We supply parts to control-cabinet builders and need a feed-through screw terminal block: a single-pole block on a mounting rail that joins one copper wire to another.
Wiremen fit it in long rows, indoors, and wire it with the power off.

1. Volume is 1,000,000 a year. It is a middle-priced catalogue item, so cost matters, but not ahead of a safe joint.
2. It takes one solid or stranded copper wire from each end, 1.5 to 16 mm². Each entry must pass gauge B7 of IEC 60947-1, 6.9 mm across.
3. Ratings to IEC 60947-7-1: 1000 V, 76 A, 8 kV impulse and 1.92 kA for one second. At most 3.2 mV drop at 7.6 A and 45 K rise at 76 A.
4. A 16 mm² wire must hold against a 100 N pull.
5. Wires are tightened from above with a 1.0 x 5.5 mm flat blade. Our customers' torque drivers are set from 3 to 4 N m. Nothing may drop out when a connection is fully opened.
6. It fits IEC 60715 rails TH 35-7.5 and TH 35-15: 35 mm wide, lips 1 or 1.5 mm thick. It is pushed straight on by hand, and one block must come out of the middle of a row with a screwdriver.
7. At least 70 blocks fit on a metre of rail. Each is at most 70 mm long and 70 mm high.
8. From live metal to the rail: at least 8 mm through air and 12.5 mm over surfaces. A finished row is finger-safe to IP20. Insulation puts itself out (V-0).
9. Our jumper links neighbouring poles with an M4 screw in the middle of each. It needs a clear shaft from above, 9 mm square, centred on that screw.
10. Our snap-in markers, with feet 2 mm wide at 3.1 mm pitch, must be readable from above.

Row accessories may be sold separately.

The designer's answer:

**What the joint has to bear**

The hardest load comes from the screwdriver. At 4 N m, an M5 screw with a torque factor of 0.2 gives 4 / (0.2 x 0.005) = 4,000 N on the wire. The 100 N wire pull is small beside that, but it ends up in the plastic. The fault current of 1.92 kA is 120 A/mm² in a 16 mm² wire, so the metal inside should have about the wire's own section.

**Keeping 4 kN out of the plastic**

The simplest clamp is a screw in a nut held by the housing, pressing the wire on a bar. The housing then carries the force. Seventy blocks a metre allow 14.2 mm each. Take off 7.2 mm for the wire's room, and 7 mm of wall is left. Over a 10 mm long clamp that is 70 mm², or 57 MPa for years on end, and polyamide creeps. The screw's end would also turn on the strands.

I choose a steel yoke that encircles both bar and wire. The screw is threaded in its roof and stands on top of the bar. Turning the screw lifts the yoke, which presses the wire up against the bar's underside. The force closes through screw, bar, wire and yoke, and nothing rotates on the wire.

**One open side**

The yoke is 10.2 mm wide. With 0.5 mm of play and one 1.2 mm wall, the block is 11.9 mm wide. A second wall makes 13.1 mm, still within the limit. But bar and yokes have to get in, so that means a second moulding and a joint on every pole. I leave one broad side open. The next block's back covers it, and one end plate, held by pegs in four holes, closes the row.

**The current's path**

One straight copper bar, 38 x 2.5 mm, runs from clamp to clamp, with the screws 24.8 mm apart. Its tongues are 6.8 mm wide with a shallow keel below, 17.3 mm² in section. Over 25 mm that is about 25 µΩ: 0.14 W at 76 A.

The jumper's M4 hole is the narrow place. An ear on the bar's back edge widens it there to 9.3 mm, leaving (9.3 - 4) x 2.5 = 13.3 mm². The fault puts 145 A/mm² through it, about 130 K in one second from room temperature if no heat escaped. The neck is short and has thick copper on both sides, so I expect about half that. Brass, with nearly four times the resistance, would overheat the plastic here.

The ear also takes the wire's pull. It bears on the housing over 1.5 x 2.5 mm: 100 / 3.75 = 27 MPa.

**A yoke folded from strip**

The yoke is 1.5 mm soft steel, folded to a tube and then case-hardened. A single roof would hold under two pitches of the M5 thread, so the strip's ends overlap to a double roof with 3 mm of thread. A lug on the lower roof sits in a window of the opposite wall and ties the tube shut.

Inside it is 7.2 mm wide and 10.2 mm high. Less the bar's 2.9 mm, that leaves 7.3 mm for the 6.9 mm gauge. Sloping flanks lead the wire to the floor. Two tabs, each 3.5 x 1.5 mm, carry the floor: 2,000 / 5.25 = 381 MPa in plain tension, with bending on top. Unhardened strip would yield.

A thin wire could slip in under a raised yoke and seem to be clamped. A tail therefore hangs from the floor on the wire's side. With the clamp shut it leaves about 1 mm, and a 1.5 mm² solid wire is 1.38 mm thick.

**A screw that stays in its tower**

An M4 screw would see 660 MPa of shear at its thread root under 4 N m, so it is M5. Below the head is a 4.3 mm neck. It runs in a 4.55 mm narrowing at the tower's foot, through which the 5 mm thread is driven once at assembly. Backing out, the thread meets the narrowing after 0.2 mm of lift, and from then on the screw pushes the yoke down. No return spring is needed.

**Gripping the rail**

A fixed hook and one sprung foot would hold better against a slanting pull, but the block would have to be tilted on. The brief asks for a straight push, so both feet are sprung frames on thin legs. Their catches reach 1.2 mm behind the rail's lips when free. A small wedge at each catch's root keeps the legs slightly spread, which takes up both lip thicknesses and leaves a hold of 1 mm on thin lips and 0.7 mm on thick ones. Each foot has a hook for a screwdriver.

Two fixed shoulders under the floor stand in the rail's groove, clear of the legs. Without them a sideways pull bends the legs until a catch slides off its lip. They reach 11.8 mm from the middle. The groove is 25 mm wide in the thin rail and 24 mm in the thick one, so the block can shift 0.7 or 0.2 mm. On thin lips that still leaves 1.2 - 0.7 = 0.5 mm of hold.

**Making a million**

- Housing: injection moulded in PA6 V-0, drawn across the width, with slides for the towers and both wire entries. Walls are near 1 mm, with 0.5° draft, and thick places are cored from both sides. Only the two shoulders in the rail's groove are solid, 2 mm thick, so they cool last and may leave sink marks. Glass-filled grades break at about 3% strain, which the legs are expected to pass.
- Bar: blanked from copper strip, coined, pierced, tapped and tinned.
- Yoke: pierced, trimmed and lanced in a progressive die, folded round a mandrel, tapped through both roofs together, hardened and zinc plated. The same yoke serves both ends, turned round.
- Screw: cold headed, slotted, thread and neck rolled, hardened and zinc plated.

Nothing is bought in finished. Rail, end plate, end brackets, jumper and markers are separate.

**Putting it together**

A yoke slides over each tongue, tail outward. With the housing lying open side up, bar and yokes are pressed in together. A notched finger snaps over a nib on each end of the bar. It lifts about 0.7 mm, 4% strain at its root (1.5 x 3 x 0.7 / 8.9²), so the moulding is conditioned in moist air first. The screws are then driven down through the narrowings into the yokes, run shut and open once, and left open.

**Check against the brief**

1. Volume: the processes suit it. Cost: not costed; parts, tools and assembly must be priced before release.
2. Wires: met. The throat is 7.15 mm wide and 7.1 mm high for the 6.9 mm gauge, and the clamp closes to 0.2 mm.
3. Ratings: the bar drops 0.2 mV at 7.6 A. Contact drop, temperature rise, impulse and fault current are to be tested.
4. Wire pull: 27 MPa at the ear, below the roughly 40 MPa at which moist PA6 yields. The grip on the wire is to be tested.
5. Torque: not met, and the tightest point of the design. I estimate that the yoke's hard skin cracks near 4.15 kN, so 4 N m is the most allowed, with almost nothing spare. Terminals are tested at 110% of their torque, here 4.4 kN. Before release the yoke must be of 2 mm strip, good for at least 4.15 x 2 / 1.5 = 5.5 kN; the block grows to 12.9 mm, 77 a metre, and about 1 mm in height. The model still has the yoke of 1.5 mm strip: its room, the towers, the screws and the wire entries have to be drawn anew round the thicker one. That covers 4.4 N m down to a torque factor of 0.16, so the yoke is still to be tested, with oiled screws too. The fingers alone don't bear that torque either; a neighbour or end plate must back the yoke. Captive screw: to be tested, as the narrowing must stretch 10% (5 / 4.55) at assembly and spring back. The thread should then stay gripped when it leaves the yoke, though a dozen more deliberate turns would wind it out.
6. Rail: the thin lip fits the 1.5 mm slot. The thick one fills it without play, so a rail slightly over size could keep the catches from closing. They must be drawn lower, by the tolerances of rail and moulding. Snapping on should take about 40 N a foot; this and levering out are to be tested. Without the shoulders in the rail's groove, a slanting pull of some 40 N on a wire may unlatch a lone block. They keep it from shifting off its catches, but a hard pull may still bend a foot open. With two sprung feet that hazard stays open, and end brackets should lock the row. A block that comes off bares its neighbour's live side, so before release the hold must be tested with 100 N at a slant, and with it the 1 mm floor that carries the shoulders. If a foot opens, its legs must be stiffened.
7. Size: met, at 60 x 11.9 x 62.5 mm, 84 blocks a metre, and still met with the thicker yoke.
8. Insulation: met for distance. The lowest live edge, the open yoke's tail, is 12.4 mm above the rail. The way over surfaces runs 3.6 mm out to the open side and 11.5 mm down, 15 mm. The resin is V-0. IP20 is to be tested with the finger.
9. Jumper: met. The shaft is at least 10.4 mm along the wires and 10.7 mm across.
10. Markers: met for size, with four 2.1 mm notches at 3.1 mm pitch on each sloping shoulder. The slope faces up at 45°, so they can be read from above. The snap of the 2 mm feet through the 1.6 mm mouths is to be tested.

The block weighs 34 g, and more with 2 mm yokes, which is heavy for its size. I accept that for the steel that keeps the clamping force out of the plastic.

design.py (build123d, millimetres) builds the pieces and their assembly, and ends with product, the parts list, where each made piece names the folder of its shop programs. Its other words: bodies: what moves as one, the first standing still; joins: how the copies of a body hold; joints: a tree, each at 0 in the pose drawn; stops: copies that meet at the end of a range; couples: gears, screws, belts and cables; order: each copy with the way it comes from, and how far; show: about six seconds of the product at work; stands: false if it is held, hung or bolted down; mounted: what a wall, door or bench holds; limbs: a latch, tab or flap that bends as part of its piece; yearly: how many are made in a year; spec: the ratings, loads, sizes and flows of such a product; tools: tool points with their payload.

FILE: design.py
"""Feed-through screw terminal block, 16 mm2, 76 A, 1000 V, for a 35 mm top-hat rail."""
from math import radians, tan

from build123d import *


# Housing: x along the wires, y from the open side to the back, z up from the feet
LENGTH, WIDTH, HEIGHT = 60, 11.9, 62.5
END_X, BASE_Z, LEDGE_Z, SHOULDER_Z, RIM_Z = 28.2, 11.7, 12.8, 52.9, 53.3
DRAFT, WALL, RIB, CORNER_R, PIP_D = 0.5, 1.2, 1, 0.3, 1.5
SCREW_X, AXIS_Y = 12.4, 5.3
TOWER_D, TOWER_Z, BORE_D, CHEEK_Z, HOOD_Z = 8.4, 46.3, 6.8, 52, 48.6
NARROW_D, NARROW_LAND, NARROW_H = 4.55, 0.5, 2  # the screw's thread snaps through this narrowing, which then holds its neck
LIP_X, LIP_W, LIP_Z, GROOVE_X, CHANNEL_X = 6.9, 2.5, 57, 8.3, 5.3
FLOOR_Z, STEP_Z, RIB_X, CELL_X, CELL_Y, CELL_Z = 18.1, 31.5, 4.5, 15.2, 5.3, 7.9
PEG_X, PEG_LOW, PEG_HIGH, PEG_D, BOSS_D, TIE_Z = 23.2, 15.5, 46.9, 2, 4.1, 47
NOTCH_AT, NOTCH_PITCH, NOTCHES, NOTCH_W, NOTCH_H, NOTCH_MOUTH, NOTCH_DEPTH = (21.8, 56.2), 3.1, 4, 2.1, 1.2, 1.6, 5.5
PAD_Z, PAD_D, PAD_Y, GATE_Z, DOME_R, DOME_H = 19.8, 5.6, 7.5, 12.6, 2.3, 0.5
WELL_D, WELL_DEPTH = 3.2, 0.3  # sinks the gate's scar below the back
FINGER_X, FINGER_W, FINGER_H, FINGER_Y, BARB = 17.8, 1.3, 2.2, 0.2, 0.8
MOUTH_LOW, MOUTH_HIGH, MOUTH_WALL, THROAT_X = 14, 45.3, 0.8, 18.6
RELIEF_X, RELIEF_Z = 20, 34.2  # leaves room for the mould's steel beside the finger
FUNNEL_X, THROAT_Z, THROAT_W = 21.8, 25.2, 7.15  # passes gauges A7 and B7 of IEC 60947-1, stops the IEC 60529 finger
RAIL_X, RAIL_Z, RAIL_SLOT, CATCH = 17.6, 6.6, 1.5, 1.3  # IEC 60715 rails TH 35-7.5 and TH 35-15, lips 1 and 1.5
WEDGE, WEDGE_H = 0.55, 1.1  # at each catch's root: the rail's edge spreads the legs by 0.2, and they grip it
STOP_X, STOP_W, STOP_Z = 11.8, 2, 3  # fixed shoulders in the rail's groove, which is 25 or 24 wide
FOOT_Y, POST_X, HINGE_X, HINGE_Z, FOOT_SWING = 3, 20.1, 25, 10.5, 15
BACK_Y, WEB_Y, CATCH_Z, LEDGE_X = WIDTH - WALL, AXIS_Y - RIB / 2, RAIL_Z - RAIL_SLOT, END_X - LENGTH

# Current bar: origin under its middle
BAR_L, BAR_T, BAR_TOP, MIDDLE_L, MIDDLE_W, BAR_LEAD = 38, 2.5, 35.3, 14.4, 7.8, 1
TONGUE_W, KEEL_W, KEEL_H, EDGE_R, END_L = 6.8, 3.8, 0.4, 0.65, 1.4  # coined at full section to nest in the yoke's V
EAR_L = 10  # widens the bar beside its hole and keys it lengthwise in the housing
NIB_W = 1  # stands on each tip, in the notch of its finger
TEETH, TOOTH_PITCH, TOOTH_DEPTH = 6, 1.2, 0.25  # bite into the wire
JUMPER_D, JUMPER_SINK = 4, 4.2  # ISO 261 M4
SEAT_PLAY = 0.08  # at the open side; the draft closes the seat on the bar's back edge
BAR_Z, SEAT_Y, EAR_Y = BAR_TOP - BAR_T, AXIS_Y + MIDDLE_W / 2, BACK_Y - AXIS_Y

# Screw: ISO 261 M5, slot for an ISO 2380 blade 1.0 x 5.5
THREAD_D, PITCH = 5, 0.8
TORQUE, TORQUE_FACTOR = 4, 0.2  # tightened to 3 to 4 N m
NECK_D = 4.3  # runs in the tower's narrowing
SHANK_L, THREAD_L, TIP_D, TIP_L, TIP_CONE = 13, 10.8, 3.9, 0.8, 0.5  # the plain tip finds the yoke's thread
HEAD_D, HEAD_H, HEAD_EDGE, SLOT_W, SLOT_DEPTH = 6.1, 3.3, 0.2, 1.2, 1.5

# Yoke: origin on the screw's axis, under the lower roof
STRIP, BEND_R, YOKE_L, YOKE_IN, YOKE_H, ROOF_GAP = 1.5, 0.75, 10, 7.2, 10.2, 0.15
TAB_W, FLANK_X, CHAMFER_HIGH, CHAMFER_LOW = 3.5, 3.4, -7.4, -8.5
FLOOR_W, VEE = 3.4, 45  # the V floor centres the wire
SOLE_W, SOLE_R = 4.6, 0.75  # the floor's flat runs on under the flanks and rounds into the tabs
LUG_W, LUG_PLAY, LUG_ROOT, WINDOW_ANGLE, STUB = 3.8, 0.15, 3.05, 60, 0.2
HOLE_D, HOLE_Z = 3, -2.9
THREAD_SINK = 5.2
TAIL_X, CRANK_W, CRANK_ANGLE = 3.5, 6.2, 60
TAIL_W, TAIL_TIP, TAIL_SIDE, TAIL_L = 7.5, 3.4, 1.4, 3.8  # covers the throat's V when the clamp is shut
K_FACTOR = 0.38
NEUTRAL_R = BEND_R + K_FACTOR * STRIP
SQUARE_BEND, KNEE_BEND = radians(90) * NEUTRAL_R, radians(90 - VEE) * NEUTRAL_R
YOKE_Y, YOKE_TOP, HEEL_X = YOKE_IN / 2 + STRIP, 2 * STRIP + ROOF_GAP, -TAB_W / 2 - STRIP
WALL_Z = (YOKE_IN - FLOOR_W) / 2 * tan(radians(VEE)) + BEND_R * tan(radians(90 - VEE) / 2) - YOKE_H
BAND_L = YOKE_IN / 2 + SQUARE_BEND + YOKE_H + WALL_Z - 2 * BEND_R  # along the strip, from the floor's middle over a tab to the knee
FLANK_L = BAND_L - KNEE_BEND - STRIP - SOLE_W / 2
STROKE = round(YOKE_H - BAR_T - KEEL_H - (KEEL_W - FLOOR_W) / 2 * tan(radians(VEE)), 2)

# Outlines of the housing's right half, as (x, z) or (x, z, corner radius)
BODY = [(STOP_X - STOP_W, CELL_Z - RIB), (STOP_X - STOP_W, STOP_Z), (STOP_X, STOP_Z), (STOP_X, CELL_Z - RIB),
        (14.4, CELL_Z - RIB, 0), (14.7, RAIL_Z, 0), (CELL_X + RIB, RAIL_Z), (CELL_X + RIB, BASE_Z), (END_X, BASE_Z, 0),
        (END_X, RIM_Z), (27.5, RIM_Z), (27.2, 52.7, 0), (18.2, 61.7, 0), (18.7, 62, 0.2), (18.7, HEIGHT, 0.2),
        (LIP_X, HEIGHT, 0.6), (LIP_X, LIP_Z, 0), (GROOVE_X, LIP_Z, 0), (GROOVE_X, SHOULDER_Z, 0)]
CLAMP_ROOM = [(RIB_X, FLOOR_Z), (RIB_X, BAR_Z - SEAT_PLAY, 0), (RIB_X + RIB, BAR_Z - SEAT_PLAY, 0), (RIB_X + RIB, FLOOR_Z),
              (18, FLOOR_Z), (21.2, 21.7), (THROAT_X, 24.6), (THROAT_X, STEP_Z, 0), (RELIEF_X, STEP_Z, 0), (RELIEF_X, RELIEF_Z, 0),
              (22.1, 38), (16.4, HOOD_Z), (8.7, HOOD_Z), (LIP_X, 45.8), (LIP_X, BAR_TOP + SEAT_PLAY, 0),
              (CHANNEL_X, BAR_TOP + SEAT_PLAY, 0), (CHANNEL_X, 51.5), (6.4, RIM_Z, 0)]
TOWER_POCKET = [(END_X - RIB, TIE_Z + RIB / 2), (END_X - RIB, 49), (14.7, HEIGHT - RIB), (LIP_X + RIB, HEIGHT - RIB),
                (LIP_X + RIB, LIP_Z + RIB), (10.3, LIP_Z + RIB, 1), (10.3, 56.4, 0.8), (LIP_X + LIP_W, 55.8),
                (LIP_X + LIP_W, SHOULDER_Z - RIB, 0), (6.8, SHOULDER_Z - RIB), (CHANNEL_X + RIB, 51.1)]
HOOD = [(CHANNEL_X + RIB, 46.4, 0.25), (8.3, HOOD_Z + RIB), (16.8, HOOD_Z + RIB), (18, TIE_Z + RIB / 2)]
UPPER_POCKET = [(18.5, TIE_Z - RIB / 2), (22.5, 39.2, 0.5), (27.4, TIE_Z - RIB / 2, 0.2)]
UPPER_PIPS = [(PEG_X, PEG_HIGH, BOSS_D), (19.7, TIE_Z, PIP_D), (26.1, TIE_Z, PIP_D)]
LOWER_POCKET = [(CELL_X + RIB, LEDGE_Z), (26.2, LEDGE_Z), (26.2, 15.6, 0.45), (24, 15.6, 0), (PEG_X, 17.4, 0), (24.2, 17.8),
                (21.8, 20.8), (18.4, FLOOR_Z - RIB), (16.9, FLOOR_Z - RIB), (CELL_X + RIB, 16.3)]
LOWER_PIPS = [(PEG_X, PEG_LOW, BOSS_D), (21, 14.4, PIP_D)]
THROAT_POCKET = [(THROAT_X + RIB, 25), (22.8, 21.6), (22.8, 37), (RELIEF_X + RIB, 33.8), (RELIEF_X + RIB, STEP_Z - RIB),
                 (THROAT_X + RIB, STEP_Z - RIB)]

# The two ends differ; the left foot is given as its mirror image
LEFT_LEDGE = [(RIB - END_X, BASE_Z, 0), (RIB - END_X, LEDGE_Z, 0), (LEDGE_X, LEDGE_Z, 0.75), (LEDGE_X, 11.2, 0.75),
              (LEDGE_X + 1.2, 11.2), (LEDGE_X + 1.6, BASE_Z)]
RIGHT_BEAD = [(26.4, 12, 0), (27, 11.1), (END_X, 11.1, 0.6), (END_X, 12, 0)]
RIGHT_GROOVE = [(28.5, 11.9, 0), (28.5, 13.7, 0), (27.5, 12.7)]
ROOT_Z, LEG_R = BASE_Z - 0.05, 0.7
CATCH_RAMP = [(16.9, LEDGE_Z - RIB / 2, 0), (16.9, BASE_Z + 0.1, 0), (17.8, ROOT_Z, LEG_R), (17.8, 9, 5), (RAIL_X, CATCH_Z + WEDGE_H, 2),
              (RAIL_X - WEDGE, CATCH_Z, 0.2), (RAIL_X - CATCH, CATCH_Z, 0.2), (16.6, 2.6, 5), (18.3, -0.1, 1)]
INNER_LEG = [(POST_X, 5.4, 0.5), (POST_X, ROOT_Z), (18.9, ROOT_Z, LEG_R), (18.5, 9, 5), (18.25, 4.7, LEG_R)]
TOE = [(18.6, 0.75), (17.7, 2.4, 2), (17.4, 4)]
RIGHT_HOOK = [(27, 1.9, 0.8), (27.6, 3.5, 1), (27.6, 4.8, 0.6), (26.3, 4.8), (26.1, 3.4), (24.1, 3.7, 0.5),
              (25.75, ROOT_Z, LEG_R), (26.5, BASE_Z + 0.2, 0), (26.5, LEDGE_Z - RIB / 2, 0)]
RIGHT_WINDOW = [(23.3, 3.8, 0.5), (25, ROOT_Z, 0.5), (POST_X + RIB, ROOT_Z), (POST_X + RIB, 7.6), (22.7, 7.3), (22.2, 5.1, 0.5)]
RIGHT_HEEL, RIGHT_PIPS = [(23.7, 2.9), (23.7, 2.1)], [(20.7, 3.6, PIP_D), (20.1, 1, PIP_D)]
HOOK_CHEEK = [(25.4, 3, 0), (27.2, 3, 0), (27.5, 5.2, 0.7), (25.7, 5.2)]
LEFT_HOOK = [(28.5, 1.8), (29.4, 3.8, 1), (31.3, 4, 0.6), (31.3, 5.4, 0.6), (28.9, 5, 1.5), (28.1, 3.3), (26.3, 3.5, 0.5),
             (26.9, 6.5, 5), (28.5, LEDGE_Z - RIB / 2, 0)]
LEFT_WINDOW = [(25.4, 3.5, 0.5), (26.1, 6.5, 5), (27.3, 10.8, 0.5), (25.3, 10.8), (24, 7.7, 5), (22.4, 5.1, 0.5)]
LEFT_LOOP, LOOP_PIP = [(24.3, 11.3), (POST_X + RIB, 11.3), (POST_X + RIB, 6.6), (22.1, 6.6), (23.3, 8.7, 5)], (21, 7.6, PIP_D)
LEFT_HEEL, LEFT_PIPS = [(25.4, 2.6, 0.2)], [(21.7, 3.4, PIP_D), (19.9, 1, PIP_D)]

UPRIGHT = (Align.CENTER, Align.CENTER, Align.MIN)


def flipped(points):
    return [(-x, *rest) for x, *rest in reversed(points)]


def both(points):
    return points + flipped(points)


def outline(points, pips=()):
    """A polygon of (x, z) or (x, z, radius) with rounded corners, less round pips (x, z, d)."""
    with BuildSketch() as sketch:
        Polygon(*[p[:2] for p in points], align=None)
        for x, z, *radius in points:
            if radius != [0]:
                fillet(sketch.vertices().sort_by_distance((x, z))[0], *radius or [CORNER_R])
        for x, z, d in pips:
            with Locations((x, z)):
                Circle(d / 2, mode=Mode.SUBTRACT)
    return sketch.sketch


def discs(centres, d):
    with BuildSketch() as sketch, Locations(*centres):
        Circle(d / 2)
    return sketch.sketch


def drafted(sketch, y0, y1, mode=Mode.ADD):
    """Extrudes a side-view sketch from y0 to y1, narrowing by the mould's draft."""
    way = Vector(0, y1 - y0, 0)
    for face in (Plane.XZ.offset(-y0) * sketch).faces():
        prism = Solid.extrude(face, way)
        add(prism.draft(prism.faces().sort_by(Axis.Y)[1:-1], Plane((0, y0, 0), z_dir=way), DRAFT), mode=mode)


def web_pockets(y0, y1, hood):
    """The pockets round one tower and its two peg bosses, from one broad side down to the web."""
    pegs = [(PEG_X, PEG_LOW), (PEG_X, PEG_HIGH)]
    with BuildPart() as pockets:
        drafted(outline(TOWER_POCKET + hood, UPPER_PIPS), y0, y1)
        drafted(outline(UPPER_POCKET, UPPER_PIPS), y0, y1)
        drafted(outline(LOWER_POCKET, LOWER_PIPS), y0, y1)
        drafted(discs(pegs, PEG_D), y0, y0 + (y1 - y0) * 0.4)
        drafted(discs(pegs, PEG_D - 0.3), y0, y1)
        with Locations((SCREW_X, AXIS_Y, TOWER_Z)):
            Cylinder(TOWER_D / 2, HEIGHT, align=UPRIGHT, mode=Mode.SUBTRACT)
        with Locations((LIP_X, RIB, CHEEK_Z)):  # flat cheek of the tower, and the wall between the lips
            Box(SCREW_X - LIP_X, AXIS_Y - RIB, 10, align=Align.MIN, mode=Mode.SUBTRACT)
            Box(LIP_W, BACK_Y - RIB, 10, align=Align.MIN, mode=Mode.SUBTRACT)
    return pockets.part


def front_pockets():
    """Web pockets, marker notches and outer cells, open to the front."""
    with BuildPart() as pockets:
        add(web_pockets(0, WEB_Y, HOOD))
        with BuildSketch(mode=Mode.PRIVATE) as notches, Locations(Location(NOTCH_AT, -45)), GridLocations(NOTCH_PITCH, 0, NOTCHES, 1):
            SlotOverall(NOTCH_W, NOTCH_H)
            Rectangle(NOTCH_MOUTH, 2, align=(Align.CENTER, Align.MIN))
        drafted(notches.sketch, 0, NOTCH_DEPTH)
        add(cell(RIB_X + RIB, CELL_X, 0, CELL_Y))
        mirror(about=Plane.YZ)
    return pockets.part


def back_pockets():
    """Coring of the back, which keeps the walls even."""
    with BuildPart() as pockets:
        add(web_pockets(WIDTH, WEB_Y + RIB, [(CHANNEL_X + RIB, TIE_Z + RIB / 2)]))
        drafted(outline(THROAT_POCKET), WIDTH, SEAT_Y + WALL)
        add(cell(RIB_X + RIB, CELL_X, WIDTH, CELL_Y + WALL))
        mirror(about=Plane.YZ)
        drafted(discs([(0, PAD_Z)], PAD_D - 2 * WALL), WIDTH, PAD_Y + WALL)
        drafted(discs([(0, GATE_Z)], WELL_D), WIDTH, WIDTH - WELL_DEPTH)
    return pockets.part


def cell(x0, x1, y0, y1):
    """One of the square cells that keep live metal away from the rail, from its mouth at y0 to its floor at y1."""
    with BuildPart() as room:
        with BuildSketch(mode=Mode.PRIVATE) as square, Locations((x0, CELL_Z)):
            Rectangle(x1 - x0, FLOOR_Z - RIB - CELL_Z, align=Align.MIN)
            chamfer(square.vertices(), 0.7)
            fillet(square.vertices(), 0.8)
        drafted(square.sketch, y0, y1)
        fillet(room.edges().filter_by_position(Axis.Y, y1 - 0.1, y1 + 0.1), 0.5)
    return room.part


def clamp_room():
    """Both yoke pockets, the bar's seat, the jumper channel and the cell under it."""
    with BuildPart() as room:
        drafted(outline(both(CLAMP_ROOM), both([(RIB_X + 0.1, 22.5, PIP_D)])), 0, BACK_Y)
        # lower ends of the towers and their webs
        with Locations(*both([(SCREW_X, AXIS_Y, TOWER_Z)])):
            Cylinder(TOWER_D / 2, 4, align=UPRIGHT, mode=Mode.SUBTRACT)
        with Locations(*both([(SCREW_X, WEB_Y, TOWER_Z)])):
            Box(12, WIDTH, 4, align=(Align.CENTER, Align.MIN, Align.MIN), mode=Mode.SUBTRACT)
        # step behind the bar, notched for its ear, and round pad under it
        ear, top = EAR_L / 2 + SEAT_PLAY, BAR_TOP + 0.2
        step = [(LIP_X + 0.2, STEP_Z, 0), (LIP_X + 0.2, top, 0), (ear, top, 0), (ear, BAR_Z - SEAT_PLAY, 0)]
        drafted(outline(both(step)), WIDTH, SEAT_Y, Mode.SUBTRACT)
        drafted(discs([(0, PAD_Z)], PAD_D), WIDTH, PAD_Y, Mode.SUBTRACT)
        # lead-ins for the bar's middle and tips
        with BuildSketch(Plane.YZ):
            Polygon((0, 29.8), (SEAT_Y - MIDDLE_W, BAR_Z), (SEAT_Y - MIDDLE_W, BAR_TOP), (0.2, 36.5), (0.2, 38.3), (0, 38.3), align=None)
        extrude(amount=LIP_X + 0.2, both=True)
        with BuildSketch(Plane.XY.offset(30.7)):
            Polygon(*both([(20.6, 0), (18.4, 0.8)]), align=None)
        extrude(amount=5.8)
    return room.part


def funnel():
    """The right wire entry. Its throat has the open clamp's outline: the yoke's V below, the bar's keel above."""
    vee, roof = (THROAT_W - FLOOR_W) / 2, BAR_Z - KEEL_H - SEAT_PLAY
    ease = (FUNNEL_X - FINGER_X) * tan(radians(DRAFT))
    sections = [(END_X, WIDTH / 2, WIDTH - 2 * MOUTH_WALL, MOUTH_LOW, MOUTH_HIGH, CORNER_R),
                (FUNNEL_X, AXIS_Y, THROAT_W + 2 * ease, THROAT_Z - ease, roof + ease, vee),
                (FINGER_X, AXIS_Y, THROAT_W, THROAT_Z, roof, vee)]
    with BuildPart() as entry:
        for x, y, width, low, high, corner in sections:
            with BuildSketch(Plane.YZ.offset(x)) as section, Locations((y, low)):
                Rectangle(width, high - low, align=(Align.CENTER, Align.MIN))
                chamfer(section.vertices().group_by(Axis.Y)[0], corner)
        loft(ruled=True)
        # a slit in the roof, narrower than the thinnest wire, runs on through the finger as the notch for the bar's nib
        with BuildSketch(Plane.YZ.offset(FINGER_X)), Locations((AXIS_Y - (TONGUE_W - NIB_W) / 2, BAR_TOP)):
            Rectangle(NIB_W + 2 * SEAT_PLAY, 2 * BAR_T, align=(Align.CENTER, Align.MAX))
        extrude(amount=PEG_X + RIB - FINGER_X, taper=-DRAFT)
    return entry.part


def tower_bores():
    """The screw bores, each narrowed at its foot, and the gaps between the channel's lips."""
    lean, land, cone = tan(radians(DRAFT)), TOWER_Z + NARROW_LAND, TOWER_Z + NARROW_H
    with BuildPart() as bores:
        with BuildSketch(Plane.XZ.offset(-AXIS_Y)), Locations((SCREW_X, 0)):
            Polygon((0, TOWER_Z), (NARROW_D / 2, TOWER_Z), (NARROW_D / 2 + NARROW_LAND * lean, land),
                    (BORE_D / 2 - (HEIGHT - cone) * lean, cone), (BORE_D / 2, HEIGHT), (0, HEIGHT), align=None)
        revolve(axis=Axis((SCREW_X, AXIS_Y, 0), (0, 0, 1)))
        with BuildSketch(Plane((GROOVE_X - 0.1, WIDTH / 2, HEIGHT), x_dir=(1, 0, 0), z_dir=(0, 0, -1))):
            Rectangle(2, WIDTH - 2 * LIP_W, align=(Align.MAX, Align.CENTER))
        extrude(amount=HEIGHT - LIP_Z + 0.2, taper=DRAFT)
        mirror(about=Plane.YZ)
    return bores.part


def finger():
    """A sprung finger that snaps over the nib on the bar's tip."""
    x0, x1, z0, z1 = FINGER_X, FINGER_X + FINGER_W, BAR_TOP - BARB, BAR_TOP + FINGER_H
    with BuildPart() as arm:
        drafted(outline([(x0, z0, 0), (x1, z0, 0), (x1, z1, 0), (x0, z1, 0)]), BACK_Y, FINGER_Y)
        tip = arm.faces().sort_by(Axis.Y)[0]
        chamfer(tip.edges().filter_by(Axis.X), BARB, 1.2, reference=tip)
    return arm.part


def feet():
    """Two frames on thin legs, each with a ramp, a catch, an overtravel stop and a hook for a screwdriver."""
    right = [outline(CATCH_RAMP + RIGHT_HOOK), outline(INNER_LEG + RIGHT_WINDOW), outline(TOE + RIGHT_HEEL, RIGHT_PIPS)]
    left = [outline(flipped(CATCH_RAMP + LEFT_HOOK)), outline(flipped(INNER_LEG + LEFT_WINDOW)),
            outline(flipped(TOE + LEFT_HEEL), flipped(LEFT_PIPS)), outline(flipped(LEFT_LOOP), flipped([LOOP_PIP]))]
    with BuildPart() as frames:
        for frame, *windows in (right, left):
            drafted(frame, WIDTH, FOOT_Y)
            for window in windows:
                drafted(window, FOOT_Y, WIDTH, Mode.SUBTRACT)
        # cheek that keeps the blade in the right hook
        drafted(outline(HOOK_CHEEK), WIDTH, WIDTH - RIB)
    return frames.part


def make_housing():
    with BuildPart() as housing:
        with BuildSketch(mode=Mode.PRIVATE) as body:
            add([outline(both(BODY)), outline(LEFT_LEDGE), outline(RIGHT_BEAD)])
            add(outline(RIGHT_GROOVE), mode=Mode.SUBTRACT)
        drafted(body.sketch, WIDTH, 0)
        add([clamp_room(), front_pockets(), back_pockets(), cell(-RIB_X, RIB_X, 0, BACK_Y), tower_bores()], mode=Mode.SUBTRACT)
        with BuildSketch(Plane.XY.offset(GATE_Z)):  # dome opposite the gate
            with BuildLine():
                rim = Polyline((0, BACK_Y - DOME_H), (0, BACK_Y), (DOME_R, BACK_Y))
                TangentArc(rim @ 0, rim @ 1, tangent=(1, 0))
            make_face()
        revolve(axis=Axis((0, 0, GATE_Z), (0, 1, 0)))
        add([feet(), finger(), finger().mirror(Plane.YZ)])
        add([funnel(), funnel().mirror(Plane.YZ)], mode=Mode.SUBTRACT)
    return housing.part


def coined_bar():
    """The bar before its hole is tapped."""
    flank = (TONGUE_W - KEEL_W) / 2 * tan(radians(VEE))
    with BuildPart() as bar:
        with BuildSketch(Plane.YZ.offset(MIDDLE_L / 2)) as tongue:
            Polygon(*both([(KEEL_W / 2, -KEEL_H), (TONGUE_W / 2, flank - KEEL_H), (TONGUE_W / 2, BAR_T)]), align=None)
            fillet(tongue.vertices().group_by(Axis.Y)[-1], EDGE_R)
        extrude(amount=(BAR_L - MIDDLE_L) / 2)
        mirror(about=Plane.YZ)
        Box(MIDDLE_L, MIDDLE_W, BAR_T, align=UPRIGHT)
        Box(EAR_L, EAR_Y, BAR_T, align=(Align.CENTER, Align.MIN, Align.MIN))
        with Locations(*both([((BAR_L - END_L) / 2, 0)])):
            Box(END_L, TONGUE_W, BAR_T, align=UPRIGHT)
        # rebates for the fingers, which leave the nibs standing
        with Locations(*both([(BAR_L / 2, NIB_W, BAR_T)])):
            Box(2 * END_L, TONGUE_W, 2 * (BARB + SEAT_PLAY), mode=Mode.SUBTRACT)
        # lead-ins under the tips, and serrations
        with BuildSketch(Plane.XZ):
            with Locations(*both([(BAR_L / 2, -KEEL_H)])):
                RegularPolygon(BAR_LEAD + KEEL_H, 4)
            with Locations(*both([(SCREW_X, -KEEL_H)])), GridLocations(TOOTH_PITCH, 0, TEETH, 1):
                RegularPolygon(TOOTH_DEPTH, 4)
        extrude(amount=TONGUE_W, both=True, mode=Mode.SUBTRACT)
    return bar.part


def make_current_bar():
    with BuildPart() as bar:
        add(coined_bar())
        with Locations((0, 0, BAR_T)):
            CounterSinkHole(JUMPER_D / 2, JUMPER_SINK / 2, counter_sink_angle=90)
    return bar.part


def yoke_flank():
    """One of the four flanks of the V floor, which turn in at the knee beside the tabs."""
    with BuildPart() as flank:
        with BuildSketch(Plane.XY.offset(WALL_Z)), Locations((TAB_W / 2, YOKE_IN / 2)):
            Rectangle((YOKE_L - TAB_W) / 2, STRIP, align=Align.MIN)
        revolve(axis=Axis((0, YOKE_IN / 2 - BEND_R, WALL_Z), (-1, 0, 0)), revolution_arc=90 - VEE)
        extrude(flank.faces().filter_by(GeomType.PLANE).sort_by(Axis.Z)[0], FLANK_L)
    return flank.part


def make_yoke():
    mid, half = STRIP / 2, YOKE_L / 2
    wall, floor, tail_z = YOKE_Y - mid, -YOKE_H - mid, -YOKE_H - STRIP - BEND_R
    with BuildPart() as yoke:
        # the strip, folded to a tube with a double roof
        with BuildSketch(Plane.YZ):
            with BuildLine():
                FilletPolyline((-LUG_ROOT, mid), (wall, mid), *both([(wall, floor)]), (-wall, YOKE_TOP - mid), (YOKE_Y - STUB, YOKE_TOP - mid),
                               radius=BEND_R + mid)
            trace(line_width=STRIP)
        extrude(amount=half, both=True)
        # under each knee a tab runs straight on and round into the floor
        with BuildSketch(Plane.XY.offset(WALL_Z)), GridLocations(TAB_W + YOKE_L, SOLE_W + YOKE_L, 2, 2):
            RectangleRounded(YOKE_L, YOKE_L, SOLE_R)
        extrude(amount=-YOKE_H, mode=Mode.SUBTRACT)
        # the flanks are lanced and end beside the floor's flat, as no die embosses across a bend
        with PolarLocations(0, 2):
            add([yoke_flank(), yoke_flank().mirror(Plane.YZ)])
        # a step at the inner end, a chamfer toward the wire
        with BuildSketch(Plane.XZ):
            Polygon((-half, WALL_Z), (-half, YOKE_TOP), (half, YOKE_TOP), (half, CHAMFER_HIGH), (FLANK_X, CHAMFER_LOW),
                    (FLANK_X, tail_z), (HEEL_X, tail_z), (HEEL_X, WALL_Z), align=None)
        extrude(amount=YOKE_Y, both=True, mode=Mode.INTERSECT)
        with Locations((HEEL_X, 0, floor)):  # flat of the floor
            Box(TAIL_X - HEEL_X, SOLE_W, STRIP, align=(Align.MIN, Align.CENTER, Align.CENTER))
        # window, the lug in it, and the stub at the strip's other end
        y, z, rise = BEND_R - YOKE_IN / 2, STRIP + ROOF_GAP - BEND_R, tan(radians(WINDOW_ANGLE))
        with BuildSketch(Plane.YZ):
            Polygon((-YOKE_Y, -LUG_PLAY), (-LUG_ROOT, -LUG_PLAY), (-LUG_ROOT, z + (LUG_ROOT + y) * rise), (-YOKE_Y, z + (YOKE_Y + y) * rise), align=None)
        extrude(amount=LUG_W / 2 + LUG_PLAY, both=True, mode=Mode.SUBTRACT)
        with Locations((0, -YOKE_Y / 2, mid), (0, YOKE_Y / 2, YOKE_TOP - mid)):
            Box(LUG_W, YOKE_Y, STRIP)
        # cranked tail that keeps a wire from going in under the floor; it is not coined thinner than the strip
        with BuildSketch(Plane.YZ.offset(TAIL_X)), Locations((0, floor)):
            Rectangle(CRANK_W, STRIP)
        revolve(axis=Axis((TAIL_X, 0, tail_z), (0, 1, 0)), revolution_arc=CRANK_ANGLE)
        with BuildSketch(Plane.XY.offset(tail_z)), Locations((TAIL_X + BEND_R + mid, 0)):
            Rectangle(STRIP, TAIL_W)
        revolve(axis=Axis((TAIL_X, 0, tail_z), (0, -1, 0)), revolution_arc=90 - CRANK_ANGLE)
        with BuildSketch(Plane.YZ.offset(TAIL_X + BEND_R)), Locations((0, tail_z)):
            Polygon(*both([(TAIL_TIP / 2, -TAIL_L), (TAIL_W / 2, -TAIL_SIDE), (TAIL_W / 2, 0)]), align=None)
        extrude(amount=STRIP)
        # hole in one wall, and the thread through both roofs
        with BuildSketch(Plane.XZ), Locations((0, HOLE_Z)):
            Circle(HOLE_D / 2)
        extrude(amount=-YOKE_Y, mode=Mode.SUBTRACT)
        with Locations((0, 0, YOKE_TOP)):
            CounterSinkHole(THREAD_D / 2, THREAD_SINK / 2, YOKE_TOP, 90)
    return yoke.part


def screw_profile(thread_d, neck_d):
    """Half section from the tip up."""
    head, neck, top, edge = HEAD_D / 2, neck_d / 2, SHANK_L + HEAD_H, HEAD_EDGE
    step = [(thread_d / 2, THREAD_L), (neck, THREAD_L)] if thread_d > neck_d else []
    return [(0, 0), (TIP_D / 2, 0), (TIP_D / 2, TIP_L), (thread_d / 2, TIP_L + TIP_CONE), *step, (neck, SHANK_L - edge),
            (neck + edge, SHANK_L), (head - edge, SHANK_L), (head, SHANK_L + edge), (head, top - edge), (head - edge, top), (0, top)]


def make_screw():
    with BuildPart() as screw:
        with BuildSketch(Plane.XZ):
            Polygon(*screw_profile(THREAD_D, NECK_D), align=None)
        revolve(axis=Axis.Z)
        with Locations((0, 0, SHANK_L + HEAD_H)):
            Box(2 * HEAD_D, SLOT_W, 2 * SLOT_DEPTH, mode=Mode.SUBTRACT)
    return screw.part


LEFT, RIGHT = (-SCREW_X, AXIS_Y, BAR_TOP), (SCREW_X, AXIS_Y, BAR_TOP)

if __name__ == "__main__":
    yoke, screw = make_yoke(), make_screw()
    assembly = Compound(children=[
        Location() * make_housing(),  # Housing-1
        Location((0, AXIS_Y, BAR_Z)) * make_current_bar(),  # Current bar-1
        Location(LEFT, (0, 0, 180)) * yoke,  # Yoke-1
        Location(RIGHT) * yoke,  # Yoke-2
        Location(LEFT) * screw,  # Screw-1
        Location(RIGHT) * screw,  # Screw-2
    ])

CLAMPS = [("left", 1, LEFT), ("right", 2, RIGHT)]
TURN, CLAMP_FORCE = 360 * STROKE / PITCH, 1000 * TORQUE / (TORQUE_FACTOR * THREAD_D)
FOOT_X = (CELL_X + RIB + RAIL_X - CATCH) / 2

product = {
    "name": "Feed-through screw terminal block, 16 mm2",
    "yearly": 1000000,
    "pieces": {
        "Housing": {"folder": "housing", "material": "PA6 V0", "finish": "#d2443a plastic"},
        "Current bar": {"folder": "current_bar", "material": "copper ETP", "finish": "tin"},  # half-hard strip
        "Yoke": {"folder": "yoke", "material": "steel DC01", "finish": "zinc steel",  # case-hardened after forming
                 "threads": [{"male": False, "d": THREAD_D, "pitch": PITCH, "from": [0, 0, 0], "to": [0, 0, YOKE_TOP]}]},
        "Screw": {"folder": "screw", "material": "bolt steel 23MnB4", "finish": "zinc steel",
                  "threads": [{"male": True, "d": THREAD_D, "pitch": PITCH, "from": [0, 0, TIP_L], "to": [0, 0, THREAD_L]}]},
    },
    "bodies": {"housing": ["Housing-1", "Current bar-1"],
               **{f"{side} yoke": [f"Yoke-{n}"] for side, n, at in CLAMPS},
               **{f"{side} screw": [f"Screw-{n}"] for side, n, at in CLAMPS}},
    "joins": [[copy, "Housing-1", "snap"] for copy in ("Current bar-1", "Screw-1", "Screw-2")],
    "joints": [joint for side, n, at in CLAMPS for joint in (
        {"name": f"{side} screw", "type": "hinge", "on": "housing", "moves": f"{side} screw", "at": at, "axis": [0, 0, -1], "range": [0, TURN]},
        {"name": f"{side} clamp", "type": "slide", "on": "housing", "moves": f"{side} yoke", "at": at, "axis": [0, 0, 1], "range": [0, STROKE]})],
    "couples": [{"follows": f"{side} clamp", "drive": f"{side} screw", "ratio": PITCH / 360, "between": [f"Yoke-{n}", f"Screw-{n}"]}
                for side, n, at in CLAMPS],
    "stops": [{"joint": f"{side} clamp", "at": end, "between": [f"Yoke-{n}", "Current bar-1"]} for side, n, at in CLAMPS for end in (0, STROKE)],
    "limbs": [{"name": "left foot", "of": "Housing-1", "box": [[-LENGTH, 0, -1], [-FOOT_X, WIDTH + 1, HINGE_Z]],
               "at": [-HINGE_X, AXIS_Y, HINGE_Z], "axis": [0, 1, 0], "range": [0, FOOT_SWING]},
              {"name": "right foot", "of": "Housing-1", "box": [[FOOT_X, 0, -1], [LENGTH, WIDTH + 1, HINGE_Z]],
               "at": [HINGE_X, AXIS_Y, HINGE_Z], "axis": [0, -1, 0], "range": [0, FOOT_SWING]}],
    "order": [
        {"put": ["Housing-1"]},
        {"group": "clamps", "steps": [
            {"put": ["Current bar-1"]},
            {"put": ["Yoke-1"], "path": [[0, 0, 1], [-15, 0, 0]]},
            {"put": ["Yoke-2"], "path": [[0, 0, 1], [15, 0, 0]]}]},
        {"put": ["@clamps"], "from": [0, -1, 0], "travel": 15},
        {"put": ["Screw-1", "Screw-2"], "from": [0, 0, 1], "travel": 30},  # through the narrowings, into the yokes
    ],
    "show": [{"move": {"right foot": FOOT_SWING}, "seconds": 0.5}, {"move": {"right foot": 0}, "seconds": 0.3},
             {"move": {"left screw": TURN}, "seconds": 1.8}, {"move": {"right screw": TURN}, "seconds": 1.8},
             {"move": {"left screw": 0, "right screw": 0}, "seconds": 1.8}],
    "stands": False,
    "mounted": ["Housing-1"],
    # the ratings hold with a neighbour or an end plate over the open side, and watts_lost is the most allowed
    "spec": {"size": [LENGTH, WIDTH, HEIGHT], "grams": 34, "volts": 1000, "amps": 76, "hz": 50, "ka": 1.92, "bil_kv": 8, "watts_lost": 2.4,
             "mates": [["Housing-1", "DIN foot"], ["Current bar-1", "M4"]],
             "swap": {"pull": [0, 0, 1], "grip": "Housing-1", "release": "right foot", "live": False, "tools": True},
             "work": [{"drive": f"{side} screw", "by": "hand", "out": f"{side} clamp", "travel": STROKE, "newtons": CLAMP_FORCE} for side, n, at in CLAMPS],
             "loads": [*({"joint": f"{side} screw", "newton_metres": TORQUE} for side, n, at in CLAMPS),
                       {"on": "Current bar-1", "newtons": 100, "way": [1, 0, 0], "at": [SCREW_X, AXIS_Y, BAR_Z]}]},
}
